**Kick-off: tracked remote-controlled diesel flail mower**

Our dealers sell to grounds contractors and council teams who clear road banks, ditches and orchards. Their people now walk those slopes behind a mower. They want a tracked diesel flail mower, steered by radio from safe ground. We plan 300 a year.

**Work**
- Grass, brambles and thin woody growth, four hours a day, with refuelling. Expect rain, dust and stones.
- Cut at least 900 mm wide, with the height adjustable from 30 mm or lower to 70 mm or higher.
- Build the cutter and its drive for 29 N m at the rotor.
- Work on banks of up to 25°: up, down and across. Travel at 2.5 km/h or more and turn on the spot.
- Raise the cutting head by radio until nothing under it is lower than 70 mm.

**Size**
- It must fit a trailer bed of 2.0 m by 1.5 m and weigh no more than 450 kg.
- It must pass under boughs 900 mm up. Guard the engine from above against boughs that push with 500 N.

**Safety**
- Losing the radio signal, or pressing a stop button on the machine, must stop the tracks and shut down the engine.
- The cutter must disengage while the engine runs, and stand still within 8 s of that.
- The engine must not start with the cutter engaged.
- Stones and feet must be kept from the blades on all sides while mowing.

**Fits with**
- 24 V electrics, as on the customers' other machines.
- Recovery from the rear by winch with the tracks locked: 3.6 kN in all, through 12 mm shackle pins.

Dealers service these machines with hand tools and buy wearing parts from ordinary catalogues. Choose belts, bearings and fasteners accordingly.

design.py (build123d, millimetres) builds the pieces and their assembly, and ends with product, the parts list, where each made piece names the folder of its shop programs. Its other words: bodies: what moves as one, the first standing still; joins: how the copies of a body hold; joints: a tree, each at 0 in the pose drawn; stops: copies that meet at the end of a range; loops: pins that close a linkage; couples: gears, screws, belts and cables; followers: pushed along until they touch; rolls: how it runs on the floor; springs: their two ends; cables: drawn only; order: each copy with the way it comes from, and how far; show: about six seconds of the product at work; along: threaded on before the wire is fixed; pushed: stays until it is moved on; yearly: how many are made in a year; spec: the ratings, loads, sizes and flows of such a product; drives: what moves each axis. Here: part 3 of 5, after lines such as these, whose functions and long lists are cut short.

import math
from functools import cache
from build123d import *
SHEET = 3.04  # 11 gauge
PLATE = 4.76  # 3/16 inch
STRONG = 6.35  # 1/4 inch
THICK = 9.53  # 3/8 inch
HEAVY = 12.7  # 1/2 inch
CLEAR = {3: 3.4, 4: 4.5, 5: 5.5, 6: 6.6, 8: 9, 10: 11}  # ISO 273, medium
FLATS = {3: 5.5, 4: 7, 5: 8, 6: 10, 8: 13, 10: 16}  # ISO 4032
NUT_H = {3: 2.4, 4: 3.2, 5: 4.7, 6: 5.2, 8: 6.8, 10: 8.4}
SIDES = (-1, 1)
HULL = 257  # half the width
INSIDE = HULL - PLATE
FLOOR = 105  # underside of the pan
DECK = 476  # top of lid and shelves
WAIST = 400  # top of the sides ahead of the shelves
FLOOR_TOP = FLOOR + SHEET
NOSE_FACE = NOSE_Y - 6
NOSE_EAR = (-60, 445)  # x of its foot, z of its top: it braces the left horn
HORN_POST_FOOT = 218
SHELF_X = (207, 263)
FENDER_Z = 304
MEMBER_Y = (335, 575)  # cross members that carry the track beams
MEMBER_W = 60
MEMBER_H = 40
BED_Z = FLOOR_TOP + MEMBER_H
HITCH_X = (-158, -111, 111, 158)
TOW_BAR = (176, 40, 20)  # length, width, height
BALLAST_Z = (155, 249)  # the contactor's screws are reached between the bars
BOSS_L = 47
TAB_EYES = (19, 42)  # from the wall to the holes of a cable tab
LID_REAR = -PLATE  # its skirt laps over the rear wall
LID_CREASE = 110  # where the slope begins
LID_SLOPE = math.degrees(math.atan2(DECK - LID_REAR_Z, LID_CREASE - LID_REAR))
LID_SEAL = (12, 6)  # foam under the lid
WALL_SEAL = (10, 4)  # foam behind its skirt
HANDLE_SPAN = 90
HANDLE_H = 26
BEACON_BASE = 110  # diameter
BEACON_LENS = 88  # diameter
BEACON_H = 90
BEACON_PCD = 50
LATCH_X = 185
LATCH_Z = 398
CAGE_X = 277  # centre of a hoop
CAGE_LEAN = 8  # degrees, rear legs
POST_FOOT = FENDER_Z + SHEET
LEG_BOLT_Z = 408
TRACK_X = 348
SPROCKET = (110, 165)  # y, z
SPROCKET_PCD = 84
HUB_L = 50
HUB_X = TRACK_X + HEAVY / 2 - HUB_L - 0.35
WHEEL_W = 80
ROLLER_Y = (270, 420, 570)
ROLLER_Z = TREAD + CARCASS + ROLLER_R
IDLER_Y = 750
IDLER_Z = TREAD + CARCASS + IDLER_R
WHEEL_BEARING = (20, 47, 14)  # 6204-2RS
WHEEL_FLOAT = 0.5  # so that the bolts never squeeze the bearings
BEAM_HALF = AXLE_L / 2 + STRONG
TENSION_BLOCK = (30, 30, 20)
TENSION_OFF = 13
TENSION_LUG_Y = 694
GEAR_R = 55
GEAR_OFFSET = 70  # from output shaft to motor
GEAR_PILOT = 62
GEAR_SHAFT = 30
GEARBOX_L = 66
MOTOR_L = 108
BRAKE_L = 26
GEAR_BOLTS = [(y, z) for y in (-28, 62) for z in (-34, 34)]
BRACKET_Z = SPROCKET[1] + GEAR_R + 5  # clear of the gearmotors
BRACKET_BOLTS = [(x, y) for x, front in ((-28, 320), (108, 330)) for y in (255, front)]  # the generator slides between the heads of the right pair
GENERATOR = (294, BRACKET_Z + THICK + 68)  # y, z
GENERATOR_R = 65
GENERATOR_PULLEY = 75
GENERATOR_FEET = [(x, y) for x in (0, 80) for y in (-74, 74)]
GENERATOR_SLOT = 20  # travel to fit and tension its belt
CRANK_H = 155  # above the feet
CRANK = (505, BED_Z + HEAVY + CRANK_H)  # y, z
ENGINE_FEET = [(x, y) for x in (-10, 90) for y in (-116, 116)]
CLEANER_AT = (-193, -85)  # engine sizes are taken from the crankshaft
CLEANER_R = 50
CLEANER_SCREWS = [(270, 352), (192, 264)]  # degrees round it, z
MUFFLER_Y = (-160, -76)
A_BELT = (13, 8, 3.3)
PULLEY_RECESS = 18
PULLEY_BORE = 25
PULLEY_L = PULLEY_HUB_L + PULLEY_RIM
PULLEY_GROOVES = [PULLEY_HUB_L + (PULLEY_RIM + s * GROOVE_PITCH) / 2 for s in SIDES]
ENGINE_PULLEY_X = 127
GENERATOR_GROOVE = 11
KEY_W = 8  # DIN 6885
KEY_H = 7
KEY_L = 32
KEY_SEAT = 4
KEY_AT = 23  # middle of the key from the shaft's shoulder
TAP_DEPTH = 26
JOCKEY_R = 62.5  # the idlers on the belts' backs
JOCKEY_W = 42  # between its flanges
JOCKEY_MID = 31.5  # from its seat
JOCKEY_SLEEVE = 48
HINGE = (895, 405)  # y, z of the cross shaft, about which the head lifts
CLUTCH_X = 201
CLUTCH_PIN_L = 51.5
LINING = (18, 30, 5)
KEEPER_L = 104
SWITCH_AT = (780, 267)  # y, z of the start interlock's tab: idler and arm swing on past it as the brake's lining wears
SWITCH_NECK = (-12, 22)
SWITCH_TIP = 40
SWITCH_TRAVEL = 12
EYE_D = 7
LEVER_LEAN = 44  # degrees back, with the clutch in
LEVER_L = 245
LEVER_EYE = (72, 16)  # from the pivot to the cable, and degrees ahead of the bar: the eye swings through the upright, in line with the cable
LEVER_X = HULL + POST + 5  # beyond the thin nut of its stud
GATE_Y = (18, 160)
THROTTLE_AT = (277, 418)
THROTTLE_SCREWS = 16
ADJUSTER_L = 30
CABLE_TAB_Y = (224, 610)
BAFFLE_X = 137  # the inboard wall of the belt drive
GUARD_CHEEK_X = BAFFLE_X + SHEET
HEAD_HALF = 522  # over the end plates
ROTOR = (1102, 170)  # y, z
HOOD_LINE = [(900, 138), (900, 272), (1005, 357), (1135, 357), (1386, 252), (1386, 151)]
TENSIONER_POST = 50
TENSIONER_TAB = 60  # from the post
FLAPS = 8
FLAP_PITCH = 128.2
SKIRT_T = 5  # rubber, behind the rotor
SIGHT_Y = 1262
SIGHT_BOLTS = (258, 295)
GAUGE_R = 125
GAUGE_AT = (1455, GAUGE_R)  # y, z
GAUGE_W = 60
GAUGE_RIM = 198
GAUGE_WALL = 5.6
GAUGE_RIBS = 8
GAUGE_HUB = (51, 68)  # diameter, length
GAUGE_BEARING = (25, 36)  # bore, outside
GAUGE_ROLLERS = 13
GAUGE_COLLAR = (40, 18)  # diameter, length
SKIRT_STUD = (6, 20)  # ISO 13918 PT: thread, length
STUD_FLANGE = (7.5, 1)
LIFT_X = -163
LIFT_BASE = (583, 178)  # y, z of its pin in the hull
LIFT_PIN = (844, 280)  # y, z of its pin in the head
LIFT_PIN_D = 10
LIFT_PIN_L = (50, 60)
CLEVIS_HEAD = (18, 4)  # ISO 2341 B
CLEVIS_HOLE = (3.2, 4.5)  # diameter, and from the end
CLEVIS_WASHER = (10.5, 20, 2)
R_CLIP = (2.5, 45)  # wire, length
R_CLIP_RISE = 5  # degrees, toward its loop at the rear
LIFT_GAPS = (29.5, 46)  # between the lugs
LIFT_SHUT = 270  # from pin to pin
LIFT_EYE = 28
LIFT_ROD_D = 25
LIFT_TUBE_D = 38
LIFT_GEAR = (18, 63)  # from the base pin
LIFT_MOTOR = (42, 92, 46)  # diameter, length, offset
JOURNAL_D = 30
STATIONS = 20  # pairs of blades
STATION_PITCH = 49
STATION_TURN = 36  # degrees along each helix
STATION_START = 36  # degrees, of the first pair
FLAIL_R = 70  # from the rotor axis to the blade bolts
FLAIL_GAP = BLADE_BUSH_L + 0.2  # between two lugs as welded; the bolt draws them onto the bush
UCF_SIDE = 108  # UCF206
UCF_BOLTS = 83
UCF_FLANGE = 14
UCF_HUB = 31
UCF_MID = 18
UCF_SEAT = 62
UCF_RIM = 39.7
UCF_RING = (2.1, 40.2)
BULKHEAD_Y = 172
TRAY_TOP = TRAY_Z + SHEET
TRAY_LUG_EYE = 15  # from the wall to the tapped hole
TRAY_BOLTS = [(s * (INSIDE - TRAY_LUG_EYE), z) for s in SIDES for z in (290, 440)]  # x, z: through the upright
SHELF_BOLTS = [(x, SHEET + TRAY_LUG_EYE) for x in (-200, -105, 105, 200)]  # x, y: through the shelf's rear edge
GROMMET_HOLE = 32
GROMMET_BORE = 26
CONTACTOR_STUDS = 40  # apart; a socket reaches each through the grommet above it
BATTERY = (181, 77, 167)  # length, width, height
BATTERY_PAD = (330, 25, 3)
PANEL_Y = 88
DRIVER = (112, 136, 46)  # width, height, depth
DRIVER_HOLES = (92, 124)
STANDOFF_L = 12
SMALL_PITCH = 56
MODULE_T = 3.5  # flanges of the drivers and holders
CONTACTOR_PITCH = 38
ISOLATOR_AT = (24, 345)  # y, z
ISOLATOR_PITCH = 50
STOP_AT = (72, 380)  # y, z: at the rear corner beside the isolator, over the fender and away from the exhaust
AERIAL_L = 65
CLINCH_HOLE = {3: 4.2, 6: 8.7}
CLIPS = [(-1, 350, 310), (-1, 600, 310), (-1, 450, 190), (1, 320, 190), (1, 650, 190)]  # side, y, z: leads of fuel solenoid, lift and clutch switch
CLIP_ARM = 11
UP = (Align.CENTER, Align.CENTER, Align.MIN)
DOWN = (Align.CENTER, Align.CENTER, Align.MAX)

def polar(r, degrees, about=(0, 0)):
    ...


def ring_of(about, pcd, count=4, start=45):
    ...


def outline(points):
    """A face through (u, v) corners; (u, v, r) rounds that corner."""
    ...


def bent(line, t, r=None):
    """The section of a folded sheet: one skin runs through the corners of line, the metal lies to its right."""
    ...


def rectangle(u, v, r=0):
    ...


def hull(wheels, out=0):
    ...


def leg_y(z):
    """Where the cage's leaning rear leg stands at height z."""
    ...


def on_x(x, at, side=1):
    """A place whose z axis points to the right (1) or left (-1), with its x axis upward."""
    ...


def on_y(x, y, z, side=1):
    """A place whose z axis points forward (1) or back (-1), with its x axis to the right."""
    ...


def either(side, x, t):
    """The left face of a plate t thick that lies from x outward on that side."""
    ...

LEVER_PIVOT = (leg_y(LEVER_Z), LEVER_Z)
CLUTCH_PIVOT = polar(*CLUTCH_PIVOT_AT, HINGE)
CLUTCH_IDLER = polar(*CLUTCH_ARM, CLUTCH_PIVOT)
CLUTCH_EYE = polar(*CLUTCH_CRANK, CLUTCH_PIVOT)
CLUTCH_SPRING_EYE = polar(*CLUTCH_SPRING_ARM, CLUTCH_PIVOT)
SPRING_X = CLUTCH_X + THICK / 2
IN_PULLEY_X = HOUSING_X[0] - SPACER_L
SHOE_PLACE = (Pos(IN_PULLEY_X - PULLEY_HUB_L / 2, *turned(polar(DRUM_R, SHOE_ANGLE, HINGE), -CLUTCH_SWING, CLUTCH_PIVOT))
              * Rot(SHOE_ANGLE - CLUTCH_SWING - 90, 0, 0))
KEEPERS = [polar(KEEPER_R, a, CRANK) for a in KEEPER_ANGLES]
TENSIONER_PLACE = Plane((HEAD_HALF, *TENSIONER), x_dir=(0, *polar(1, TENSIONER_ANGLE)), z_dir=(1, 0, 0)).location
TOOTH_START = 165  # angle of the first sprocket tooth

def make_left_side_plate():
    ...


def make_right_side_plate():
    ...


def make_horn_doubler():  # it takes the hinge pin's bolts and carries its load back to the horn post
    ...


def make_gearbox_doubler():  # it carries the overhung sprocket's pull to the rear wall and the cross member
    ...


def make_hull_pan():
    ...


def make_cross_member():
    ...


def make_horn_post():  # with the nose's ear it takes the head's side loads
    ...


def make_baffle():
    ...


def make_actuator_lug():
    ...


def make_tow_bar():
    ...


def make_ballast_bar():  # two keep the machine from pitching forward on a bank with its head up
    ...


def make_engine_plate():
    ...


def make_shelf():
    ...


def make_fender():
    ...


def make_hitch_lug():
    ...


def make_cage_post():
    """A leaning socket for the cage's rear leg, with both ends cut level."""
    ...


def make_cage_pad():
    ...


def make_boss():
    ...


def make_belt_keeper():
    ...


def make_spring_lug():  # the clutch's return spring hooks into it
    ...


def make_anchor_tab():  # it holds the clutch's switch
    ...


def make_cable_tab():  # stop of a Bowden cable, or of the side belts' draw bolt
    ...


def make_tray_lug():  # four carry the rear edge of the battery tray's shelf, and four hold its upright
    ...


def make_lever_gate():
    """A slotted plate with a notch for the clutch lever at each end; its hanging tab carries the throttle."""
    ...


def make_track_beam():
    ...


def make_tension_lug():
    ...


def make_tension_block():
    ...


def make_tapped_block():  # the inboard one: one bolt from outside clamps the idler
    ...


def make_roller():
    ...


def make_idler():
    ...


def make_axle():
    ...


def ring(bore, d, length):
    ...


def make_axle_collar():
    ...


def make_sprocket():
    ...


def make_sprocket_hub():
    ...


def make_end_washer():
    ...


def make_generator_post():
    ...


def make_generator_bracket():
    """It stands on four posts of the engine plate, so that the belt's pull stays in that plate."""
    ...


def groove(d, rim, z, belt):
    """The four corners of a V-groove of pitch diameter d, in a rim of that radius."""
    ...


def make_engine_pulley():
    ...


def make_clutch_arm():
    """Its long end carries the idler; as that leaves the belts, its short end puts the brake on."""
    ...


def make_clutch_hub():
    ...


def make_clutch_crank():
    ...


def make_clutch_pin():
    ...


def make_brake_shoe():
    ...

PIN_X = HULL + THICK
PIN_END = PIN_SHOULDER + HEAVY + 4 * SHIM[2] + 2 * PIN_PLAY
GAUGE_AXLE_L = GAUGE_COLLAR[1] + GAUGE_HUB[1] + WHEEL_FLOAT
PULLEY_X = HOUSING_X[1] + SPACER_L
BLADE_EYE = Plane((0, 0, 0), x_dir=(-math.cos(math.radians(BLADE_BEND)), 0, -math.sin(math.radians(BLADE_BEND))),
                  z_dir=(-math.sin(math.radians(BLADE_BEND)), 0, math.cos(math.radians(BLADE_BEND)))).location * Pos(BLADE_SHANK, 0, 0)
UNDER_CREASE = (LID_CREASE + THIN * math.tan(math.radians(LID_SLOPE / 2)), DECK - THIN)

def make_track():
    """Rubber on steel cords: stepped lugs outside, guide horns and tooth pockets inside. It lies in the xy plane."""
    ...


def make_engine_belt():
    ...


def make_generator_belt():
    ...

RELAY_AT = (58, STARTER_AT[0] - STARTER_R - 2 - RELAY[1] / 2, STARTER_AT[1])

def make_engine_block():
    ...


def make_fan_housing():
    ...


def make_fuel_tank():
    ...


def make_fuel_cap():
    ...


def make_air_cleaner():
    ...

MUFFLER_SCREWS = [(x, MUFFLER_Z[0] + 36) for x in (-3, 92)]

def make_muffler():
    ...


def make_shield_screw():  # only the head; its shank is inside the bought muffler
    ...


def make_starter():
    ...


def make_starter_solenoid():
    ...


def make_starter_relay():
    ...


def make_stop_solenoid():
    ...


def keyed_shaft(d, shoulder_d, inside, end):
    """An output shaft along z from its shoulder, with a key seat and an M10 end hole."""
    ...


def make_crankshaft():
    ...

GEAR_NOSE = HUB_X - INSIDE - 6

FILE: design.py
def make_gearbox():
    with BuildPart() as box:
        with BuildSketch():
            with Locations((0, GEAR_OFFSET / 2)):
                SlotCenterToCenter(GEAR_OFFSET, 2 * GEAR_R, rotation=90)
        extrude(amount=-GEARBOX_L)
        chamfer(box.edges().group_by(Axis.Z)[0], 4)
        Cylinder(GEAR_PILOT / 2, GEAR_NOSE, align=UP)
        chamfer(box.edges().group_by(Axis.Z)[-1], 1)
        with Locations((0, 0, GEAR_NOSE)):
            Hole(18.05, GEAR_NOSE + 50)
        with Locations(*[(z, y, 0) for y, z in GEAR_BOLTS]):
            Cylinder(10 / 2, TAP_DEPTH, align=DOWN, mode=Mode.SUBTRACT)
    return box.part


def make_track_motor():
    with BuildPart() as motor:
        with BuildSketch(Plane.XY.offset(-GEARBOX_L)):
            with Locations((0, GEAR_OFFSET)):
                Circle(GEAR_R - 1)
                with PolarLocations(GEAR_R, 24):
                    Rectangle(10, 6, mode=Mode.SUBTRACT)
        extrude(amount=-MOTOR_L)
    return motor.part


def make_motor_brake():
    with BuildPart() as brake:
        with Locations((0, GEAR_OFFSET, -GEARBOX_L - MOTOR_L)):
            Box(2 * GEAR_R, 2 * GEAR_R, BRAKE_L, align=DOWN)
        fillet(brake.edges().filter_by(Axis.Z), 12)
    return brake.part


def make_output_shaft():
    return keyed_shaft(GEAR_SHAFT, 36, GEAR_NOSE + 55.9, HUB_L - 2)


GENERATOR_END = 116
GENERATOR_FOOT = GENERATOR[1] - BRACKET_Z - THICK


def make_generator():
    with BuildPart() as body:
        with Locations(on_x(-22, (0, 0))):
            Cylinder(GENERATOR_R, GENERATOR_END + 22, align=UP)
        fillet(body.edges().filter_by(GeomType.CIRCLE), 10)
        with Locations(on_x(GENERATOR_END - 14, (0, 0)), on_x(-8, (0, 0))), PolarLocations(GENERATOR_R, 20):
            Box(10, 7, 20, mode=Mode.SUBTRACT)
        with Locations((40, 0, -GENERATOR_FOOT)):
            Box(104, 192, 8, align=UP)
            Box(80, 70, 18, align=UP)
        with BuildSketch(Plane.XY.offset(-GENERATOR_FOOT)):  # slots to tension its belt
            with Locations(*GENERATOR_FEET):
                SlotCenterToCenter(GENERATOR_SLOT, CLEAR[8], rotation=90)
        extrude(amount=8, mode=Mode.SUBTRACT)
        with Locations(on_x(-22, (0, 20), -1)), GridLocations(0, 40, 1, 2):  # terminals
            Cylinder(4, 14, align=UP)
        with Locations(on_x(GENERATOR_END, (0, 0))):
            Cylinder(8.55, 100, align=DOWN, mode=Mode.SUBTRACT)
    return body.part


def make_generator_rotor():
    rim = GENERATOR_PULLEY / 2 + A_BELT[2]
    with BuildPart() as rotor:
        with BuildSketch(Plane.XZ):
            inside = GENERATOR_END - 99.9 - ENGINE_PULLEY_X - GENERATOR_GROOVE
            add(outline([(0, inside), (8.5, inside), (8.5, -21.5), (14, -21.5), (14, -9.5), (rim, -9.5), *groove(GENERATOR_PULLEY, rim, 0, A_BELT),
                         (rim, 9.5), (12, 9.5), (12, 16), (0, 16)]))
        revolve(axis=Axis.Z)
    return rotor.part


# ---------------------------------------------------------------- bought: bearings and wheels
def bearing_ring(size, outer):
    bore, d, wide = size
    return ring(bore + 8.7, d, wide) if outer else ring(bore, bore + 8.6, wide)


def make_rotor_bearing_housing():
    with BuildPart() as housing:
        with BuildSketch():
            RectangleRounded(UCF_SIDE, UCF_SIDE, (UCF_SIDE - UCF_BOLTS) / 2)
        extrude(amount=UCF_FLANGE)
        fillet(housing.edges().group_by(Axis.Z)[-1], 1.5)
        with Locations((0, 0, UCF_FLANGE)):
            Cone(39.5, 36.8, UCF_HUB - UCF_FLANGE, align=UP)
        with Locations(Pos(0, 0, 23.5) * Rot(0, 90, 0)):  # grease nipple
            Cylinder(3.5, 44, align=UP)
            Cylinder(2.2, 48, align=UP)
        with Locations((0, 0, UCF_MID)):
            Sphere(UCF_SEAT / 2 + 0.05, mode=Mode.SUBTRACT)
        with GridLocations(UCF_BOLTS, UCF_BOLTS, 2, 2):
            Hole(12 / 2)
    return housing.part


def make_rotor_bearing_outer_ring():
    with BuildPart() as insert:
        with Locations((0, 0, UCF_MID)):
            Sphere(UCF_SEAT / 2)
            Cylinder(UCF_SEAT, 19, mode=Mode.INTERSECT)
            Cylinder(UCF_RIM / 2 + 0.05, 19, mode=Mode.SUBTRACT)
    return insert.part


GRUB_PLACES = [Rot(0, 0, a) * Pos(JOURNAL_D / 2 + 5, 0, UCF_RING[1] - 4.5) * Rot(0, 90, 0) for a in (0, 120)]


def make_rotor_bearing_inner_ring():
    with BuildPart() as inner:
        with Locations((0, 0, UCF_RING[0])):
            add(ring(JOURNAL_D, UCF_RIM, UCF_RING[1] - UCF_RING[0]))
        with Locations(*GRUB_PLACES):
            Cylinder(6 / 2, 8, align=DOWN, mode=Mode.SUBTRACT)
    return inner.part


def make_belt_idler():
    r, low, high = JOCKEY_R, JOCKEY_MID - JOCKEY_W / 2, JOCKEY_MID + JOCKEY_W / 2
    with BuildPart() as wheel:
        with BuildSketch(Plane.XZ):
            add(outline([(9.05, low + 5), (r - 6, low + 5), (r - 4, low - 2), (r + 3, low - 2), (r + 3, low - 0.5), (r, low), (r, high),
                         (r + 3, high + 0.5), (r + 3, high + 2), (r - 4, high + 2), (r - 6, high - 6), (9.05, high - 6)]))
        revolve(axis=Axis.Z)
    return wheel.part


def make_belt_idler_sleeve():
    return ring(10.2, 18, JOCKEY_SLEEVE)


def make_brake_lining():
    with BuildPart() as lining:
        Box(*LINING, align=UP)
    return lining.part


# Gauge wheel: z runs along its axle from the hub's inner end
GAUGE_MID = Pos(0, 0, GAUGE_HUB[1] / 2)


def make_gauge_wheel():
    inside, (hub, length) = GAUGE_RIM / 2 - GAUGE_WALL, GAUGE_HUB
    with BuildPart() as centre:
        with Locations(GAUGE_MID):
            Cylinder(GAUGE_RIM / 2, GAUGE_W)
            Cylinder(inside, GAUGE_W, mode=Mode.SUBTRACT)
            Cylinder(inside + 0.1, GAUGE_WALL)  # web
            with PolarLocations((inside + hub / 2) / 2, GAUGE_RIBS):
                Box(inside - hub / 2 + 2, 0.8 * GAUGE_WALL, 0.75 * GAUGE_W)
            Cylinder(hub / 2, length)
            Hole(GAUGE_BEARING[1] / 2)
    return centre.part


def make_gauge_tread():
    with BuildPart() as tread:
        with Locations(GAUGE_MID):
            Cylinder(GAUGE_R, GAUGE_W)
            fillet(tread.edges().filter_by(GeomType.CIRCLE), 0.16 * GAUGE_W)
            Hole(GAUGE_RIM / 2)
    return tread.part


def make_gauge_bearing():
    (bore, seat), length = GAUGE_BEARING, GAUGE_HUB[1]
    middle, r = (seat + bore) / 4, (seat - bore) / 4 - 0.6
    with BuildPart() as cage:
        with Locations(GAUGE_MID):
            Cylinder(seat / 2, length)
            Cylinder(middle + r, length, mode=Mode.SUBTRACT)
            Cylinder(middle + r, length - 3)
            with PolarLocations(middle, GAUGE_ROLLERS):
                Cylinder(r, length - 1)
            Hole(bore / 2)
    return cage.part

# Linear actuator: z runs from its base pin along the rod, y along the pins
LIFT_GLAND = (5 - LIFT_MOTOR[2], -LIFT_MOTOR[0] / 2 - 13, sum(LIFT_GEAR) / 2)


def make_actuator_housing():
    top = LIFT_SHUT - 22
    with BuildPart() as housing:
        with BuildSketch(Plane.XY.offset(LIFT_GEAR[0])):
            with Locations((-LIFT_MOTOR[2] / 2, 0)):
                SlotCenterToCenter(LIFT_MOTOR[2], LIFT_MOTOR[0] + 10)
        extrude(amount=LIFT_GEAR[1] - LIFT_GEAR[0])
        fillet(housing.edges().group_by(Axis.Z)[0] + housing.edges().group_by(Axis.Z)[-1], 2.5)
        with BuildSketch(Plane.XZ):
            SlotCenterPoint((0, LIFT_GEAR[0] / 2), (0, 0), LIFT_EYE)
            Circle(LIFT_PIN_D / 2 + 0.1, mode=Mode.SUBTRACT)
        extrude(amount=LIFT_EYE / 2, both=True)
        with Locations(on_y(*LIFT_GLAND)):
            Cylinder(5, 10, align=UP)
        with Locations((0, 0, top)):  # end cap with the wiper
            Cylinder(LIFT_TUBE_D / 2 + 1.5, 14, align=DOWN)
        with Locations((0, 0, LIFT_GEAR[1])):
            Cylinder(LIFT_TUBE_D / 2, top - LIFT_GEAR[1], align=UP)
        with Locations((0, 0, LIFT_GEAR[1] - 2)):
            Cylinder(LIFT_ROD_D / 2 + 0.15, LIFT_SHUT, align=UP, mode=Mode.SUBTRACT)
    return housing.part


def make_actuator_motor():
    with BuildPart() as motor:
        with Locations((-LIFT_MOTOR[2], 0, LIFT_GEAR[1])):
            Cylinder(LIFT_MOTOR[0] / 2, LIFT_MOTOR[1], align=UP)
        fillet(motor.edges().group_by(Axis.Z)[-1], 3)
    return motor.part


def make_actuator_rod():
    with BuildPart() as rod:
        with Locations((0, 0, LIFT_GEAR[1])):
            Cylinder(LIFT_ROD_D / 2, LIFT_SHUT + LIFT_ROD_D / 2 - LIFT_GEAR[1], align=UP)
        chamfer(rod.edges().group_by(Axis.Z)[-1], 2)
        with Locations(on_y(0, 0, LIFT_SHUT)):
            Cylinder(LIFT_PIN_D / 2 + 0.1, 2 * LIFT_ROD_D, mode=Mode.SUBTRACT)
    return rod.part


# ---------------------------------------------------------------- bought: fittings
KNOB_START = LEVER_L - 36
KNOB_GRIP = 0.4  # the rubber is that much smaller than the tang


def make_lever_knob():
    with BuildPart() as knob:
        with BuildSketch(Plane.XZ):
            add(outline([(0, 0), (6.8, 0), (7.2, 12, 30), (12.5, 38, 25), (11.5, 56, 10), (0, 56)]))
        revolve(axis=Axis.Z)
        Box(STRONG - KNOB_GRIP, 10 - KNOB_GRIP, LEVER_L - KNOB_START, align=UP, mode=Mode.SUBTRACT)
    return knob.part


def make_lid_handle():
    with BuildPart() as handle:
        with BuildLine():
            bow = FilletPolyline((-HANDLE_SPAN / 2, 0, 0), (-HANDLE_SPAN / 2, 0, HANDLE_H), (HANDLE_SPAN / 2, 0, HANDLE_H), (HANDLE_SPAN / 2, 0, 0),
                                 radius=12)
        with BuildSketch():
            with Locations((-HANDLE_SPAN / 2, 0)):
                SlotOverall(13, 8, rotation=90)
        sweep(path=bow)
        with GridLocations(HANDLE_SPAN, 0, 2, 1):
            Cylinder(5 / 2, 12, align=UP, mode=Mode.SUBTRACT)
    return handle.part


def make_beacon_base():
    with BuildPart() as base:
        with BuildSketch(Plane.XZ):
            add(outline([(0, 0), (BEACON_BASE / 2, 0), (BEACON_BASE / 2, 5, 2), (BEACON_LENS / 2 + 5, 8, 2), (BEACON_LENS / 2 + 3, 26, 2),
                         (BEACON_LENS / 2 - 3, 26), (BEACON_LENS / 2 - 3, 20), (0, 20)]))
        revolve(axis=Axis.Z)
        with Locations(*ring_of((0, 0), BEACON_PCD, 3, 270)):
            Cylinder(5 / 2, 12, align=UP, mode=Mode.SUBTRACT)
    return base.part


def make_beacon_lens():
    r = BEACON_LENS / 2
    with BuildPart() as lens:
        with BuildSketch(Plane.XZ):
            ribs = [p for z in (30, 36) for p in ((r + 1, z), (r, z + 1.5), (r + 1, z + 3))]
            add(outline([(0, 20), (r - 3, 20), (r - 3, 26), (r + 1, 26), *ribs, (r, 42), (r - 3, BEACON_H - 4, 11), (8, BEACON_H), (0, BEACON_H)]))
        revolve(axis=Axis.Z)
    return lens.part


THROTTLE_HUB = 36  # its lever's pivot, right of the screws


def make_throttle_housing():
    with BuildPart() as housing:
        with BuildSketch():
            add(hull([(-THROTTLE_SCREWS / 2, 0, 6), (0, -1, 9), (THROTTLE_HUB, 0, 13), (0, 1, 9)]))
        extrude(amount=16)
        with Locations((THROTTLE_HUB, 0, 16)):
            Cylinder(4, 7, align=UP)
            with Locations((0, 0, 6.1)):
                Cylinder(8, 2, align=UP)
        with GridLocations(THROTTLE_SCREWS, 0, 2, 1):
            Cylinder(5 / 2, 12, align=UP, mode=Mode.SUBTRACT)
    return housing.part


def make_throttle_lever():
    with BuildPart() as lever:
        with BuildSketch(Plane.XY.offset(16)):
            add(hull([(THROTTLE_HUB, 0, 11), (THROTTLE_HUB + 36, -8, 3)]))
            with Locations((THROTTLE_HUB, 0)):
                Circle(4.05, mode=Mode.SUBTRACT)
        extrude(amount=6)
    return lever.part


def make_cable_adjuster():  # the seat of a Bowden casing
    with BuildPart() as adjuster:
        with BuildSketch():
            RegularPolygon(11 / 2, 6, major_radius=False)
        extrude(amount=8)
        Cylinder(8 / 2, ADJUSTER_L, align=DOWN)
        Hole(5.3 / 2)
    return adjuster.part


LINK_D = 30  # the cable spring
LINK_WIRE = 4.5
LINK_L = 123  # inside the hooks, with the clutch in: it pulls 570 N
HOOK_R = (LINK_D - LINK_WIRE) / 2
HOOK_SPAN = LINK_L - 2 * HOOK_R + LINK_WIRE


def make_cable_spring():
    """It lies along -y from the middle of the hook that hangs in the clutch arm."""
    with BuildPart() as spring:
        with Locations(on_y(0, -HOOK_R - 1, 0, -1)):
            add(ring(LINK_D - 2 * LINK_WIRE, LINK_D, HOOK_SPAN - 2 * HOOK_R - 2))
        for hook in (Pos(0, 0, 0), Pos(0, -HOOK_SPAN, 0) * Rot(180, 0, 0) * Rot(0, 90, 0)):
            with BuildSketch(Plane(hook * Plane.YZ.location)):
                with Locations((-HOOK_R, 0)):
                    Circle(LINK_WIRE / 2)
            revolve(axis=Axis(hook), revolution_arc=230)
            with Locations(hook * Pos(0, -HOOK_R - 0.5, 0)):
                Box(LINK_WIRE + 0.4, LINK_WIRE + 1.4, 2 * HOOK_R)
    return spring.part


# P-clip 4 x 12: the cable runs along y, the screw stands toward +x
CLIP_D = 4
CLIP_W = 12
CLIP_BAND = 0.8
CLIP_LINER = 1.5
CLIP_BEND = 1.5
CLIP_END = 17
CLIP_RISE = CLIP_D / 2 + CLIP_LINER + CLIP_BAND
CLIP_T = 2 * CLIP_BAND + 0.2


def make_clip_band():
    r, bend, upper = CLIP_RISE - CLIP_BAND / 2, CLIP_BEND + CLIP_BAND / 2, CLIP_T - CLIP_BAND / 2
    fall = math.degrees(math.asin((CLIP_RISE - upper - bend) / (r + bend)))
    x = polar(r + bend, fall)[0]
    with BuildPart() as band:
        with BuildLine(Plane.XZ) as path:
            Line((CLIP_END, CLIP_BAND / 2), (0, CLIP_BAND / 2))
            CenterArc((0, CLIP_RISE), r, -90, -270 - fall)
            CenterArc((x, upper + bend), bend, 180 - fall, 90 + fall)
            Line((x, upper), (CLIP_END, upper))
        with BuildSketch(Plane((CLIP_END, 0, CLIP_BAND / 2), x_dir=(0, 1, 0), z_dir=(-1, 0, 0))):
            Rectangle(CLIP_W, CLIP_BAND)
        sweep(path=path.line)
        with Locations((CLIP_ARM, 0)):
            Cylinder(5.3 / 2, 10, mode=Mode.SUBTRACT)
        fillet(band.edges().filter_by(Axis.Z).group_by(Axis.X)[-1], 0.4 * CLIP_W)
    return band.part


def make_clip_liner():
    with BuildPart() as liner:
        with BuildSketch(Plane.YZ) as channel:
            add(rectangle((-7.2, 7.2), (-0.8, CLIP_BAND + CLIP_LINER)))
            with Locations((0, CLIP_BAND / 2)):
                Rectangle(CLIP_W + 0.1, CLIP_BAND + 0.1, mode=Mode.SUBTRACT)
            with Locations((0, -0.5)):
                Rectangle(CLIP_W - 4, 1.2, mode=Mode.SUBTRACT)
        extrude(amount=3.21)
        revolve(channel.sketch, axis=Axis((0, 0, CLIP_RISE), (0, 1, 0)), revolution_arc=268)
        split(bisect_by=Plane.XY)
    return liner.part


def make_grease_nipple():
    with BuildPart() as nipple:
        with BuildSketch():
            RegularPolygon(7 / 2, 6, major_radius=False, rotation=30)
        extrude(amount=3)
        with BuildSketch(Plane.XZ):
            add(outline([(0, -5.5), (2.4, -5.5), (3, -4.9), (3, 3), (2.45, 4.4), (2.45, 5.8), (3.25, 6.8), (3.25, 7.9), (1.6, 10.5), (0, 10.5)]))
        revolve(axis=Axis.Z)
        with Locations((0, 0, 10.5)):
            Cylinder(1, 1, mode=Mode.SUBTRACT)
            with Locations((0, 0, -0.9)):
                Sphere(0.9)
        with Locations((0, 0, 3)):
            Cylinder(1.25, 8.5, align=DOWN, mode=Mode.SUBTRACT)
    return nipple.part


def make_isolator():
    with BuildPart() as body:
        with BuildSketch():
            add(hull([(-ISOLATOR_PITCH / 2, 0, 8), (0, -4, 16), (ISOLATOR_PITCH / 2, 0, 8), (0, 4, 16)]))
        extrude(amount=8)
        Cylinder(16, 20, align=UP)
        Cylinder(15.5, 24, align=DOWN)
        with GridLocations(18, 0, 2, 1):
            Cylinder(4, 40, align=DOWN)
        with GridLocations(ISOLATOR_PITCH, 0, 2, 1):
            Hole(CLEAR[5] / 2)
        with Locations((0, 0, 20)):
            Hole(5.05, 16)
        with Locations((0, 0, 4)):  # chamber of the key's collar
            Cylinder(7.05, 3.1, align=UP, mode=Mode.SUBTRACT)
    return body.part


def make_isolator_key():
    with BuildPart() as key:
        with Locations((0, 0, 4)):
            Cylinder(5, 18, align=UP)
            Cylinder(7, 3, align=UP)
        with Locations((0, 0, 21)):
            Box(28, 5, 12, align=UP)
    return key.part


STOP_D = 22
STOP_TRAVEL = 5
STOP_PANEL = 2


def make_stop_body():
    with BuildPart() as body:
        Cylinder(29.5 / 2, 11, align=UP)
        fillet(body.edges().group_by(Axis.Z)[-1], 1.2)
        Cylinder(STOP_D / 2, 13, align=DOWN)
        with Locations((0, 0, 11)):
            Hole(9.15, STOP_TRAVEL + 0.8)
    return body.part


def make_stop_head():
    with BuildPart() as head:
        with BuildSketch(Plane.XZ):
            add(outline([(0, 10.2), (9, 10.2), (9, 20), (20, 20, 1.5), (20, 39, 9.5), (0, 39)]))
        revolve(axis=Axis.Z)
    return head.part


def make_stop_nut():
    with BuildPart() as nut:
        with Locations((0, 0, -STOP_PANEL - 3)):
            Cylinder(29 / 2, 6)
            with PolarLocations(29 / 2, 12):
                Cylinder(1.45, 6, mode=Mode.SUBTRACT)
        Hole(STOP_D / 2)
    return nut.part


def make_stop_contacts():
    with BuildPart() as contacts:
        with Locations((0, 0, -13)):
            Box(29.5, 29.5, 6, align=DOWN)
        with Locations((0, 0, -19)), GridLocations(10, 0, 2, 1):
            Box(9.7, 38, 28, align=DOWN)
    return contacts.part


def make_clutch_switch():
    with BuildPart() as switch:
        with Locations((0, 0, SWITCH_NECK[0])):
            Box(18, 26, 34, align=DOWN)
            fillet(switch.edges().filter_by(Axis.Z), 4)
            Cylinder(10 / 2, SWITCH_NECK[1] - SWITCH_NECK[0], align=UP)
        with Locations((0, 0, SWITCH_NECK[1])):
            Hole(3.05, SWITCH_NECK[1] + SWITCH_TRAVEL)
    return switch.part


def make_switch_plunger():
    with BuildPart() as plunger:
        Cylinder(3, SWITCH_TIP, align=UP)
        fillet(plunger.edges().group_by(Axis.Z)[-1], 2.5)
    return plunger.part


POLE_PITCH = 140
POLE_Y = -22


def make_battery():
    with BuildPart() as battery:
        Box(*BATTERY, align=UP)
        fillet(battery.edges().filter_by(Axis.Z) + battery.edges().group_by(Axis.Z)[-1], 4)
        with Locations((0, POLE_Y, BATTERY[2])), GridLocations(POLE_PITCH, 0, 2, 1):
            Box(14, 14, 8, align=UP)
    return battery.part


def make_battery_pad():
    with BuildPart() as pad:
        Box(*BATTERY_PAD, align=DOWN)
    return pad.part


def make_motor_driver():
    w, h, deep = DRIVER
    with BuildPart() as driver:
        Box(w, h, MODULE_T, align=UP)
        Box(w, h - 28, deep, align=UP)
        with Locations((0, 8, deep)), GridLocations(10, 0, 11, 1):  # fins
            Box(6, h, 14, align=DOWN, mode=Mode.SUBTRACT)
        with Locations((0, 14 - h / 2, 10)), GridLocations(14, 0, 5, 1):  # power terminals
            Box(10, 10, 14, align=(Align.CENTER, Align.MAX, Align.MIN))
        with GridLocations(*DRIVER_HOLES, 2, 2):
            Hole(CLEAR[4] / 2)
    return driver.part


def flanged_module(w, h, deep):
    with BuildPart() as module:
        with BuildSketch():
            RectangleRounded(SMALL_PITCH + 10, h, 4)
            with GridLocations(SMALL_PITCH, 0, 2, 1):
                Circle(CLEAR[4] / 2, mode=Mode.SUBTRACT)
        extrude(amount=MODULE_T)
        Box(w, h, deep, align=UP)
    return module.part


def make_receiver():
    return flanged_module(44, 28, 16)


def make_fuse_holder():
    return flanged_module(45, 24, 26)


def make_small_fuse_holder():
    return flanged_module(40, 16, 24)


def make_contactor():
    with BuildPart() as contactor:
        Box(CONTACTOR_PITCH + 14, 24, 10, align=UP)
        with Locations((0, 0, 28)):
            Cylinder(20, 56, rotation=(0, 90, 0))
            with GridLocations(CONTACTOR_STUDS, 0, 2, 1):
                Cylinder(4, 30, rotation=(-90, 0, 0), align=UP)
        with GridLocations(CONTACTOR_PITCH, 0, 2, 1):
            Cylinder(5 / 2, 9, align=UP, mode=Mode.SUBTRACT)
    return contactor.part


def make_aerial():
    with BuildPart() as aerial:
        Cone(6, 4, AERIAL_L, align=UP)
        fillet(aerial.edges().group_by(Axis.Z)[-1], 3)
        Cylinder(6 / 2, 10, align=DOWN)
    return aerial.part


def make_lid_seal():  # it lies on the side plates and on the front wall of the box
    (wide, high), front = LID_SEAL, BULKHEAD_Y + (LID_SEAL[0] - SHEET) / 2
    with BuildPart() as seal:
        with BuildSketch(Plane.YZ):
            add(bent([polar(LID_CREASE + 8, 180 + LID_SLOPE, UNDER_CREASE), UNDER_CREASE, (front, UNDER_CREASE[1])], high, 1))
        extrude(amount=HULL + 0.5, both=True)
        with BuildSketch():
            Rectangle(2 * (HULL + 0.5 - wide), 2 * (front - wide))
        extrude(amount=DECK, mode=Mode.SUBTRACT)
    return seal.part


def make_wall_seal():
    with BuildPart() as seal:
        Box(2 * HULL, *WALL_SEAL, align=UP)
    return seal.part


def make_grommet():
    with BuildPart() as grommet:
        with BuildSketch(Plane.XZ):
            half = [(GROMMET_BORE / 2, SHEET / 2 + 2, 1), (GROMMET_HOLE / 2 + 2, SHEET / 2 + 2, 1), (GROMMET_HOLE / 2 + 2, SHEET / 2, 0),
                    (GROMMET_HOLE / 2, SHEET / 2, 0)]
            add(outline(half + [(u, -v, r) for u, v, r in half[::-1]]))
        revolve(axis=Axis.Z)
    return grommet.part


# Toggle latch 50 with its catch plate: the bail reaches toward +x
LATCH_L = 50
LATCH_W = 18
LATCH_T = 1
LATCH_REACH = 19
LATCH_WIRE = 2
LATCH_ZP = 6.2  # height of the pivot
LATCH_ZB = 4.6  # height of the bail
LATCH_RP = 4.8  # radius round the pivot
LATCH_E = 5  # from the pivot to the bail
LATCH_PIN = 2.5
LATCH_HX = (-8, -22)  # screw holes
LATCH_LEVER_W = LATCH_W - 2 * LATCH_WIRE - 2
LATCH_DRAW = 0.35  # the lid is drawn as at dead centre; its squeezed seal then lifts it this far, and keeps the bail taut
CATCH_Z = LATCH_Z - LATCH_REACH + LATCH_WIRE + LATCH_DRAW
CATCH_HX = 7  # screw holes
CATCH_PITCH = 10
CATCH_HOOK = 9.5
CATCH_SET = 3  # slots to set the latches


def make_latch_base():
    wide, ear = LATCH_LEVER_W - 2 * LATCH_T - 0.3, LATCH_RP - LATCH_T - 0.3
    with BuildPart() as base:
        with BuildSketch(Plane.XZ):
            add(outline([(-27, 0), (ear, 0), (ear, LATCH_ZP + ear, ear), (-ear, LATCH_ZP + ear, ear), (-ear, LATCH_T), (-27, LATCH_T)]))
        extrude(amount=wide / 2, both=True)
        with Locations((0, 0, LATCH_T)):
            Box(3 * ear, wide - 2 * LATCH_T, 20, align=UP, mode=Mode.SUBTRACT)
        with Locations(*[(x, 0, LATCH_T) for x in LATCH_HX]):
            Hole(3.2 / 2)
        with Locations(Pos(0, 0, LATCH_ZP) * Rot(90, 0, 0)):  # rivet
            Cylinder(LATCH_PIN / 2, LATCH_LEVER_W + 1.4)
            with Locations(*[(0, 0, s * (LATCH_LEVER_W / 2 + 0.4)) for s in SIDES]):
                Cylinder(2, 0.6)
    return base.part


def make_latch_lever():
    top, tail, t = LATCH_ZP + LATCH_RP, LATCH_REACH - LATCH_L, LATCH_T
    with BuildPart() as lever:
        with BuildSketch(Plane.XZ):
            add(hull([(0.72 * tail, top - t, t), (-LATCH_E, LATCH_ZB, 2), (0, LATCH_ZP, LATCH_RP)]))
        extrude(amount=LATCH_LEVER_W / 2, both=True)
        with Locations((0, 0, top - t)):
            Box(2 * LATCH_L, LATCH_LEVER_W - 2 * t, 20, align=DOWN, mode=Mode.SUBTRACT)
        with Locations((10, 0, top)):
            Box(20, LATCH_LEVER_W - 2 * t, 4 * t, mode=Mode.SUBTRACT)
        with BuildSketch(Plane.XZ):  # finger tab
            add(outline([(0.7 * tail, top - t), (0.85 * tail, top - t), (tail, top + t), (tail, top + 2 * t), (0.85 * tail, top), (0.7 * tail, top)]))
        extrude(amount=LATCH_LEVER_W / 2, both=True)
        with BuildSketch(Plane.XZ):
            with Locations((0, LATCH_ZP)):
                Circle(LATCH_PIN / 2 + 0.05)
            with Locations((-LATCH_E, LATCH_ZB)):
                Circle(LATCH_WIRE / 2 + 0.05)
        extrude(amount=LATCH_W, both=True, mode=Mode.SUBTRACT)
    return lever.part


def make_latch_bail():
    y, end, back = (LATCH_W - LATCH_WIRE) / 2, LATCH_REACH - LATCH_WIRE / 2, -LATCH_E - LATCH_WIRE / 2 - 0.3
    with BuildPart() as bail:
        with BuildLine():
            loop = FilletPolyline((back, -y, LATCH_ZB), (end, -y, LATCH_ZB), (end, y, LATCH_ZB), (back, y, LATCH_ZB), radius=2.6)
        with BuildSketch(Plane((back, -y, LATCH_ZB), z_dir=(1, 0, 0))):
            Circle(LATCH_WIRE / 2)
        sweep(path=loop)
        with Locations(*[Pos(-LATCH_E, s * y, LATCH_ZB) * Rot(s * 90, 0, 0) for s in SIDES]):
            Cylinder(LATCH_WIRE / 2 - 0.02, y - LATCH_LEVER_W / 2 + LATCH_T, align=UP)
    return bail.part


def make_catch_plate():
    top, t = LATCH_ZB + 1.5, LATCH_T
    with BuildPart() as plate:
        with BuildSketch():
            add(rectangle((0.2, 11.2), (-LATCH_W / 2, LATCH_W / 2), 1.5))
            with Locations((CATCH_HX, 0)), GridLocations(0, CATCH_PITCH, 1, 2):
                Circle(3.2 / 2, mode=Mode.SUBTRACT)
        extrude(amount=t)
        with BuildSketch(Plane.XZ):
            add(outline([(1, 0), (1, t), (0, t), (0, top + 2, 1.9), (2, top + 2), (2, top + 2 + t), (-t, top + 2 + t, 2.9), (-t, 0, t)]))
        extrude(amount=CATCH_HOOK / 2, both=True)
    return plate.part


# ---------------------------------------------------------------- standard fasteners
@cache
def hex_bolt(d, length):
    with BuildPart() as bolt:
        with BuildSketch():
            RegularPolygon(FLATS[d] / 2, 6, major_radius=False)
        extrude(amount={6: 4, 8: 5.3, 10: 6.4}[d])
        Cylinder(d / 2, length, align=DOWN)
    return bolt.part


@cache
def hex_nut(d, lock=False, thin=False):
    high = d / 2 if thin else NUT_H[d]
    with BuildPart() as nut:
        with BuildSketch():
            RegularPolygon(FLATS[d] / 2, 6, major_radius=False)
        extrude(amount=high)
        if lock:
            Cylinder(0.47 * FLATS[d], {3: 4, 4: 5}.get(d, high + 0.3 * d), align=UP)
        Hole(d / 2)
    return nut.part


@cache
def round_screw(d, length, head_d, head_h):
    """A button or pan head screw."""
    with BuildPart() as screw:
        Cylinder(head_d / 2, head_h, align=UP)
        fillet(screw.edges().group_by(Axis.Z)[-1], 0.7 * head_h)
        Cylinder(d / 2, length, align=DOWN)
        with BuildSketch(Plane.XY.offset(head_h)):
            RegularPolygon(0.31 * d, 6, major_radius=False)
        extrude(amount=-0.6 * head_h, mode=Mode.SUBTRACT)
    return screw.part


@cache
def shoulder_screw(d, length, thread, thread_l):
    """ISO 7379; z = 0 where the shoulder seats."""
    with BuildPart() as screw:
        Cylinder(d / 2 - 0.02, length, align=UP)
        Cylinder(thread / 2, thread_l, align=DOWN)
        with Locations((0, 0, length)):
            Cylinder(0.75 * d, 0.67 * d, align=UP)
        with BuildSketch(Plane.XY.offset(length + 0.67 * d)):
            RegularPolygon(d / 4, 6, major_radius=False)
        extrude(amount=-0.4 * d, mode=Mode.SUBTRACT)
    return screw.part


def make_actuator_pin():  # it draws out toward the left wall, with the engine in place
    with BuildPart() as pin:
        Cylinder(LIFT_PIN_D / 2, LIFT_PIN_L[0], align=DOWN)
        Cylinder(CLEVIS_HEAD[0] / 2, CLEVIS_HEAD[1], align=UP)
        chamfer(pin.edges().group_by(Axis.Z)[0] + pin.edges().group_by(Axis.Z)[-1], 1)
        with Locations(on_y(0, 0, CLEVIS_HOLE[1] - LIFT_PIN_L[0])):
            Hole(CLEVIS_HOLE[0] / 2)
    return pin.part


def make_skirt_stud():
    (d, length), (flange, high) = SKIRT_STUD, STUD_FLANGE
    with BuildPart() as stud:
        Cylinder(flange / 2, high, align=UP)
        chamfer(stud.edges().group_by(Axis.Z)[-1], high / 4)
        Cylinder(d / 2 - 0.33, 2 * high, align=UP)  # where the thread runs out
        with Locations((0, 0, length)):
            Cylinder(d / 2, length - 2 * high, align=DOWN)
        chamfer(stud.edges().group_by(Axis.Z)[-1], 0.6)
    return stud.part


def make_r_clip():
    """Its straight leg lies along x, through the pin."""
    d, length = R_CLIP
    grip, loop, bend, y = (LIFT_PIN_D + d) / 2 + 0.05, 2.4 * d, 2 * d, 3.2 * d
    x = math.sqrt((grip + bend) ** 2 - y ** 2)
    back = -x - math.sqrt((bend + loop) ** 2 - (y - loop) ** 2)
    f, g, tip = loop / (loop + bend), grip / (grip + bend), length + back - loop - d / 2
    with BuildPart() as clip:
        with BuildLine() as wire:
            run = Line((tip, 0), (back, 0))
            for to in ((back - f * (x + back), loop + f * (y - loop)), (-g * x, g * y), (g * x, g * y), polar(bend, -40, (x, y))):
                run = TangentArc(run @ 1, to, tangent=run % 1)
        with BuildSketch(Plane((tip, 0, 0), z_dir=(-1, 0, 0))):
            Circle(d / 2)
        sweep(path=wire.line)
    return clip.part


def make_key():
    with BuildPart() as key:
        with BuildSketch():
            SlotOverall(KEY_L, KEY_W)
        extrude(amount=KEY_H)
        chamfer(key.edges().group_by(Axis.Z)[0] + key.edges().group_by(Axis.Z)[-1], 0.3)
    return key.part


def spring_pin(d, length):
    with BuildPart() as part:
        Cylinder(d / 2, length, align=DOWN)
        chamfer(part.edges().filter_by(GeomType.CIRCLE), 0.75, 0.4)
        Hole(0.3 * d)
        with Locations((0, -d / 2, 0)):
            Box(0.12 * d, d, length, align=DOWN, mode=Mode.SUBTRACT)
    return part.part


def make_grub_screw():
    with BuildPart() as screw:
        Cylinder(6 / 2, 5, align=DOWN)
        chamfer(screw.edges().group_by(Axis.Z)[0], 1)
        with BuildSketch():
            RegularPolygon(1.5, 6, major_radius=False)
        extrude(amount=-2, mode=Mode.SUBTRACT)
    return screw.part


def clinch_nut(d, body, high):
    with BuildPart() as nut:
        Cylinder(body / 2, high, align=UP)
        Cylinder(CLINCH_HOLE[d] / 2, 0.9, align=DOWN)
        Hole(d / 2)
    return nut.part


# ---------------------------------------------------------------- where the copies stand
def flat(side, z):
    """A level plate drawn on the right, turned over for the left."""
    return Pos(0, 0, z) * Rot(0, 90 - 90 * side, 0)


def gear_place(side):
    return Plane((side * INSIDE, *SPROCKET), x_dir=(0, 0, -side), z_dir=(side, 0, 0)).location


def sprocket_place(side, x):
    return Pos(side * x, *SPROCKET) * Rot(TOOTH_START - 90, 0, 0) * on_x(0, (0, 0), side)


def in_yz(x):
    return Plane.YZ.offset(x).location


def latch_place(side, z):
    return Plane((side * LATCH_X, LID_REAR, z), x_dir=(0, 0, -1), z_dir=(0, -1, 0)).location


def blade_place(station, side):
    eye = Plane((side * 0.2, 0, FLAIL_R), x_dir=(0, 0, -1), z_dir=(-side, 0, 0)).location
    return station * eye * BLADE_EYE.inverse()


WHEELS = [(s, y, ROLLER_Z) for s in SIDES for y in ROLLER_Y] + [(s, IDLER_Y, IDLER_Z) for s in SIDES]
FORKS = [(s, k) for s in SIDES for k in SIDES]
STATION_ANGLES = [STATION_START + k // 2 * STATION_TURN + k % 2 * 180 for k in range(STATIONS)]  # opposed pairs on a double helix: forces and couples cancel
STATION_X = [(k - (STATIONS - 1) / 2) * STATION_PITCH for k in range(STATIONS)]
STATION_PLACES = [Pos(x, *ROTOR) * Rot(a, 0, 0) for x, a in zip(STATION_X, STATION_ANGLES)]
FLAP_X = [(k - (FLAPS - 1) / 2) * FLAP_PITCH for k in range(FLAPS)]
LUG_OUT = FLAIL_GAP / 2 + STRONG
ENGINE = Pos(0, *CRANK)
POST_PLACES = [Pos(s * CAGE_X, leg_y(POST_FOOT), POST_FOOT) * Rot(-CAGE_LEAN, 0, 0) for s in SIDES]
LEG_BOLT_PLACES = [Pos(s * CAGE_X, leg_y(LEG_BOLT_Z), LEG_BOLT_Z) * Rot(90 - CAGE_LEAN, 0, 0) for s in SIDES]
LEVER_PLACE = Pos(LEVER_X, *LEVER_PIVOT) * Rot(LEVER_LEAN, 0, 0)
LEVER_OUT = LEVER_X + STRONG + 2  # the face of its washer
THROTTLE_PLACE = on_y(THROTTLE_AT[0], GATE_Y[0] + PLATE, THROTTLE_AT[1])
LEVER_EYE_AT = polar(LEVER_EYE[0], 90 + LEVER_LEAN - LEVER_EYE[1], LEVER_PIVOT)
CABLE_X = INSIDE - TAB_EYES[0]
HOOK_AT = (CABLE_X, CLUTCH_EYE[0] - EYE_D / 2 - math.sqrt((HOOK_R - LINK_WIRE / 2) ** 2 - (STRONG / 2) ** 2), CLUTCH_EYE[1])
SWITCH_PLACE = Pos(SPRING_X, *SWITCH_AT)
JOCKEY_PLACES = [on_x(CLUTCH_X, CLUTCH_IDLER, -1), TENSIONER_PLACE * Pos(0, 0, STRONG + TENSIONER_POST)]
DRAW_TAB = TENSIONER_PLACE * on_x(TENSIONER_TAB, (0, 0))
LIFT_WAY = (Vector(0, *LIFT_PIN) - Vector(0, *LIFT_BASE)).normalized()
LIFT_PLACE = Plane((LIFT_X, *LIFT_BASE), x_dir=(0, -LIFT_WAY.Z, LIFT_WAY.Y), z_dir=LIFT_WAY).location
LIFT_SEAT = on_x(LIFT_X - LIFT_GAPS[1] / 2 - STRONG - 0.5, LIFT_PIN)
BASE_SEATS = [on_x(LIFT_X + s * (LIFT_GAPS[0] / 2 + PLATE), LIFT_BASE, s) for s in SIDES]
BASE_PIN = BASE_SEATS[0] * Pos(0, 0, CLEVIS_WASHER[2]) * Rot(0, 0, R_CLIP_RISE)
GAUGE_AXLES = [on_x(s * HEAD_HALF, GAUGE_AT, s) for s in SIDES]
GAUGE_PLACES = [p * Pos(0, 0, GAUGE_COLLAR[1] + WHEEL_FLOAT / 2) for p in GAUGE_AXLES]
SKIRT_Y = HOOD_LINE[0][0] + SHEET + SKIRT_T  # its front face
PULLEY_ENDS = [on_x(ENGINE_PULLEY_X, CRANK), on_x(IN_PULLEY_X, HINGE, -1), on_x(PULLEY_X, HINGE), on_x(PULLEY_X, ROTOR)]
HUB_ENDS = [sprocket_place(s, HUB_X) for s in SIDES]
WASHER_PLACES = [*[p * Pos(0, 0, PULLEY_L - PULLEY_RECESS) for p in PULLEY_ENDS], *[p * Pos(0, 0, HUB_L) for p in HUB_ENDS],
                 on_x(PIN_END - PIN_X, HINGE), *[p * Pos(0, 0, GAUGE_AXLE_L) for p in GAUGE_AXLES]]
SIGHT_X = HEAD_HALF + BOSS_L
# The lever's cable runs inboard of it, and so pulls it into its notch
CABLE_TABS = [on_y(HULL + TAB_EYES[1], CABLE_TAB_Y[0], LEVER_EYE_AT[1]), on_y(CABLE_X, CABLE_TAB_Y[1], CLUTCH_EYE[1], -1)]
ADJUSTER_PLACES = [p * Pos(0, 0, STRONG / 2 + 8) for p in CABLE_TABS]
CLIP_PLACES = [on_x(s * INSIDE, at, -s) * Rot(0, 0, 180) for s, *at in CLIPS]
CATCH_SCREWS = [latch_place(s, CATCH_Z) * Pos(CATCH_HX, k * CATCH_PITCH / 2) for s, k in FORKS]
LATCH_SCREWS = [latch_place(s, LATCH_Z) * Pos(x, 0) for s in SIDES for x in LATCH_HX]
TRAY_SEATS = [*[on_y(x, BULKHEAD_Y - SHEET, z, -1) * Rot(0, 0, 180 * (x > 0)) for x, z in TRAY_BOLTS],
              *[Pos(*at, TRAY_TOP) * Rot(0, 0, 90) for at in SHELF_BOLTS]]
TRAY_LUGS = [p * Pos(-TRAY_LUG_EYE, 0, -SHEET - STRONG / 2) for p in TRAY_SEATS]
BOARD_Y = PANEL_Y - STANDOFF_L
BATTERY_TOP = TRAY_TOP + BATTERY[2]
ISOLATOR_PLACE = on_x(-HULL, ISOLATOR_AT, -1)
STOP_PLACE = on_x(-HULL, STOP_AT, -1)


def behind(place, t):
    """The far face of a plate t thick."""
    return place * Pos(0, 0, -t) * Rot(180, 0, 0)


def copies(piece, places):
    return [place * piece for place in places]


if __name__ == "__main__":
    m3, m4, m5 = round_screw(3, 6, 5.6, 2.4), round_screw(4, 8, 8, 3.1), round_screw(5, 16, 9.5, 2.75)
    assembly = Compound(children=[
        Pos(-HULL, 0, 0) * make_left_side_plate(),  # Left side plate-1
        Pos(INSIDE, 0, 0) * make_right_side_plate(),  # Right side plate-1
        Pos(-PIN_X, 0, 0) * make_horn_doubler(),  # Horn doubler-1
        make_hull_pan(),  # Hull pan-1
        *copies(make_cross_member(), [Pos(0, y, FLOOR_TOP + MEMBER_H / 2) for y in MEMBER_Y]),  # Cross member
        Pos(0, 0, BED_Z) * make_engine_plate(),  # Engine plate-1
        *copies(make_shelf(), [Pos(s * sum(SHELF_X) / 2, 0, DECK - SHEET) for s in SIDES]),  # Shelf
        *copies(make_fender(), [Pos(s * HULL, 0, 0) * flat(s, FENDER_Z + SHEET / 2) for s in SIDES]),  # Fender
        *copies(make_hitch_lug(), [Pos(x, 0, 0) for x in HITCH_X]),  # Hitch lug
        Pos(0, TOW_BAR[1] / 2 + 4, FLOOR - TOW_BAR[2] / 2) * make_tow_bar(),  # Tow bar-1
        *copies(make_ballast_bar(), [Pos(0, 0, z) for z in BALLAST_Z]),  # Ballast bar
        *copies(make_cage_post(), POST_PLACES),  # Cage post
        *copies(make_cage_pad(), [flat(s, WAIST + THICK / 2) for s in SIDES]),  # Cage pad
        make_lever_gate(),  # Lever gate-1
        Pos(MEMBER_H / 2 - INSIDE, NOSE_FACE - SHEET - MEMBER_W / 2, (NOSE_EAR[1] + HORN_POST_FOOT) / 2) * Rot(0, 90, 0) * make_horn_post(),  # Horn post-1
        Pos(BAFFLE_X, 0, 0) * make_baffle(),  # Baffle-1
        *copies(make_actuator_lug(), [Pos(LIFT_X + s * (LIFT_GAPS[0] + PLATE) / 2, 0, 0) for s in SIDES]),  # Actuator lug
        Pos(GUARD_CHEEK_X, *SWITCH_AT) * make_anchor_tab(),  # Anchor tab-1
        Pos(SPRING_X, CLUTCH_SPRING_EYE[0], FLOOR_TOP) * make_spring_lug(),  # Spring lug-1
        *copies(make_tray_lug(), TRAY_LUGS),  # Tray lug
        *copies(make_generator_post(), [Pos(*at, BED_Z + HEAVY) for at in BRACKET_BOLTS]),  # Generator post
        *copies(make_gearbox_doubler(), [either(s, HULL, STRONG) for s in SIDES]),  # Gearbox doubler
        *copies(make_cable_tab(), [on_y(HULL, CABLE_TAB_Y[0], LEVER_EYE_AT[1]), on_y(INSIDE, CABLE_TAB_Y[1], CLUTCH_EYE[1]) * Rot(0, 0, 180), DRAW_TAB]),  # Cable tab
        *copies(make_boss(), [on_x(HEAD_HALF, (SIGHT_Y, z)) for z in SIGHT_BOLTS]),  # Boss
        *copies(make_track_beam(), [Pos(s * TRACK_X, 0, 0) for s in SIDES]),  # Track beam
        *copies(make_tension_lug(), [on_y(s * TRACK_X + k * BEAM_HALF, TENSION_LUG_Y, IDLER_Z) * Rot(0, 0, 90 - 90 * k) for s, k in FORKS]),  # Tension lug
        *copies(make_tension_block(), [on_x(s * (TRACK_X + BEAM_HALF), (IDLER_Y, IDLER_Z), s) for s in SIDES]),  # Tension block

        *copies(make_tapped_block(), [on_x(s * (TRACK_X - BEAM_HALF), (IDLER_Y, IDLER_Z), -s) for s in SIDES]),  # Tapped block
        *copies(hex_bolt(10, 80), [on_y(s * TRACK_X + k * (BEAM_HALF + TENSION_OFF), IDLER_Y - TENSION_BLOCK[1] / 2 - 6.4, IDLER_Z) for s, k in FORKS]),  # Tension screw
        *copies(hex_nut(10), [on_y(s * TRACK_X + k * (BEAM_HALF + TENSION_OFF), TENSION_LUG_Y + j * THICK / 2, IDLER_Z, j) for s, k in FORKS for j in SIDES]),  # Tension nut
        *copies(make_roller(), [on_x(s * TRACK_X, at) for s, *at in WHEELS[:6]]),  # Roller
        *copies(make_idler(), [on_x(s * TRACK_X, at) for s, *at in WHEELS[6:]]),  # Idler
        *copies(make_axle(), [on_x(s * TRACK_X, at) for s, *at in WHEELS]),  # Axle
        *copies(bearing_ring(WHEEL_BEARING, True), [on_x(s * TRACK_X + k * WHEEL_W / 2, at, -k) for s, *at in WHEELS for k in SIDES]),  # Wheel bearing 2RS outer ring
        *copies(bearing_ring(WHEEL_BEARING, False), [on_x(s * TRACK_X + k * WHEEL_W / 2, at, -k) for s, *at in WHEELS for k in SIDES]),  # Wheel bearing 2RS inner ring
        *copies(make_axle_collar(), [on_x(s * TRACK_X + k * WHEEL_W / 2, at, k) for s, *at in WHEELS for k in SIDES]),  # Axle collar
        *copies(hex_bolt(10, 120), [on_x(s * (TRACK_X + BEAM_HALF), at, s) for s, *at in WHEELS[:6]]),  # Roller bolt
        *copies(hex_nut(10, True), [on_x(s * (TRACK_X - BEAM_HALF), at, -s) for s, *at in WHEELS[:6]]),  # Roller nut
        *copies(hex_bolt(10, 140), [on_x(s * (TRACK_X + BEAM_HALF + TENSION_BLOCK[2]), (IDLER_Y, IDLER_Z), s) for s in SIDES]),  # Idler bolt with thread lock
        *copies(make_gearbox(), map(gear_place, SIDES)),  # Gearbox
        *copies(make_track_motor(), map(gear_place, SIDES)),  # Track motor
        *copies(make_motor_brake(), map(gear_place, SIDES)),  # Motor brake
        *copies(make_output_shaft(), HUB_ENDS),  # Gearbox output shaft
        *copies(hex_bolt(10, 30), [on_x(s * (HULL + STRONG), (SPROCKET[0] + y, SPROCKET[1] + z), s) for s in SIDES for y, z in GEAR_BOLTS]),  # Gearbox bolt with thread lock
        *copies(make_sprocket_hub(), HUB_ENDS),  # Sprocket hub
        *copies(make_sprocket(), [sprocket_place(s, TRACK_X) for s in SIDES]),  # Sprocket
        *copies(hex_bolt(10, 25), [sprocket_place(s, TRACK_X + HEAVY / 2) * Pos(*at) for s in SIDES for at in ring_of((0, 0), SPROCKET_PCD)]),  # Sprocket bolt with thread lock
        *copies(make_track(), [in_yz(s * TRACK_X) for s in SIDES]),  # Rubber track
        *copies(make_key(), [p * on_x(d / 2 - KEY_SEAT, (0, KEY_AT)) for d, ends in ((PULLEY_BORE, PULLEY_ENDS), (GEAR_SHAFT, HUB_ENDS)) for p in ends]),  # Key
        *copies(make_end_washer(), WASHER_PLACES),  # End washer
        *copies(hex_bolt(10, 25), [p * Pos(0, 0, STRONG) for p in WASHER_PLACES]),  # End bolt with thread lock
        ENGINE * make_engine_block(),  # Engine block-1
        ENGINE * make_fan_housing(),  # Engine fan housing-1
        ENGINE * make_fuel_tank(),  # Fuel tank-1
        ENGINE * make_fuel_cap(),  # Fuel cap-1
        ENGINE * Pos(*CLEANER_AT) * make_air_cleaner(),  # Air cleaner-1
        ENGINE * make_muffler(),  # Muffler-1
        *copies(make_shield_screw(), [ENGINE * on_y(x, MUFFLER_Y[0], z, -1) for x, z in MUFFLER_SCREWS]),  # Muffler shield stud
        *copies(make_shield_screw(), [ENGINE * Pos(*CLEANER_AT, z) * Rot(0, 0, a) * on_x(CLEANER_R - 2, (0, 0)) for a, z in CLEANER_SCREWS]),  # Air cleaner stud
        ENGINE * make_starter(),  # Starter-1
        ENGINE * make_starter_solenoid(),  # Starter solenoid-1
        ENGINE * Pos(*RELAY_AT) * make_starter_relay(),  # Starter relay-1
        ENGINE * make_stop_solenoid(),  # Fuel solenoid-1
        PULLEY_ENDS[0] * make_crankshaft(),  # Crankshaft-1
        PULLEY_ENDS[0] * make_engine_pulley(),  # Engine pulley-1
        *copies(hex_bolt(10, 30), [ENGINE * Pos(x, y, 16 - CRANK_H) for x, y in ENGINE_FEET]),  # Engine bolt with thread lock
        Pos(0, 0, BRACKET_Z) * make_generator_bracket(),  # Generator bracket-1
        *copies(hex_bolt(8, 25), [Pos(*at, BRACKET_Z + THICK) for at in BRACKET_BOLTS]),  # Bracket bolt with thread lock
        Pos(0, *GENERATOR) * make_generator(),  # Generator-1
        on_x(ENGINE_PULLEY_X + GENERATOR_GROOVE, GENERATOR) * make_generator_rotor(),  # Generator rotor-1
        *copies(hex_bolt(8, 16), [Pos(x, GENERATOR[0] + y, BRACKET_Z + THICK + 8) for x, y in GENERATOR_FEET]),  # Generator bolt with thread lock
        in_yz(ENGINE_PULLEY_X + GENERATOR_GROOVE) * make_generator_belt(),  # Generator belt-1
        *copies(make_engine_belt(), [in_yz(ENGINE_PULLEY_X + z) for z in PULLEY_GROOVES]),  # Engine belt
        Pos(CLUTCH_X, 0, 0) * make_clutch_arm(),  # Clutch arm-1
        on_x(CLUTCH_X, CLUTCH_PIVOT) * make_clutch_hub(),  # Clutch hub-1
        Pos(CABLE_X, 0, 0) * make_clutch_crank(),  # Clutch crank-1
        SHOE_PLACE * Pos(0, 0, LINING[2]) * make_brake_shoe(),  # Brake shoe-1
        SHOE_PLACE * make_brake_lining(),  # Brake lining-1
        on_x(INSIDE - CLUTCH_PIN_L, CLUTCH_PIVOT) * make_clutch_pin(),  # Clutch pin-1
        *copies(make_belt_keeper(), [on_x(INSIDE - KEEPER_L, at) for at in KEEPERS]),  # Belt keeper
        *copies(hex_bolt(10, 25), [on_x(HULL, at) for at in (CLUTCH_PIVOT, *KEEPERS)]),  # Clutch bolt with thread lock
        *copies(make_belt_idler(), JOCKEY_PLACES),  # Belt idler
        *copies(make_belt_idler_sleeve(), JOCKEY_PLACES),  # Belt idler sleeve
        JOCKEY_PLACES[0] * Pos(0, 0, JOCKEY_SLEEVE) * hex_bolt(10, 60),  # Clutch idler bolt with thread lock-1
        SWITCH_PLACE * make_clutch_switch(),  # Clutch switch-1
        SWITCH_PLACE * make_switch_plunger(),  # Clutch switch plunger-1
        *copies(hex_nut(10, thin=True), [behind(SWITCH_PLACE, STRONG / 2), SWITCH_PLACE * Pos(0, 0, STRONG / 2)]),  # Switch nut
        Pos(*HOOK_AT) * Rot(0, 180, 0) * make_cable_spring(),  # Cable spring-1
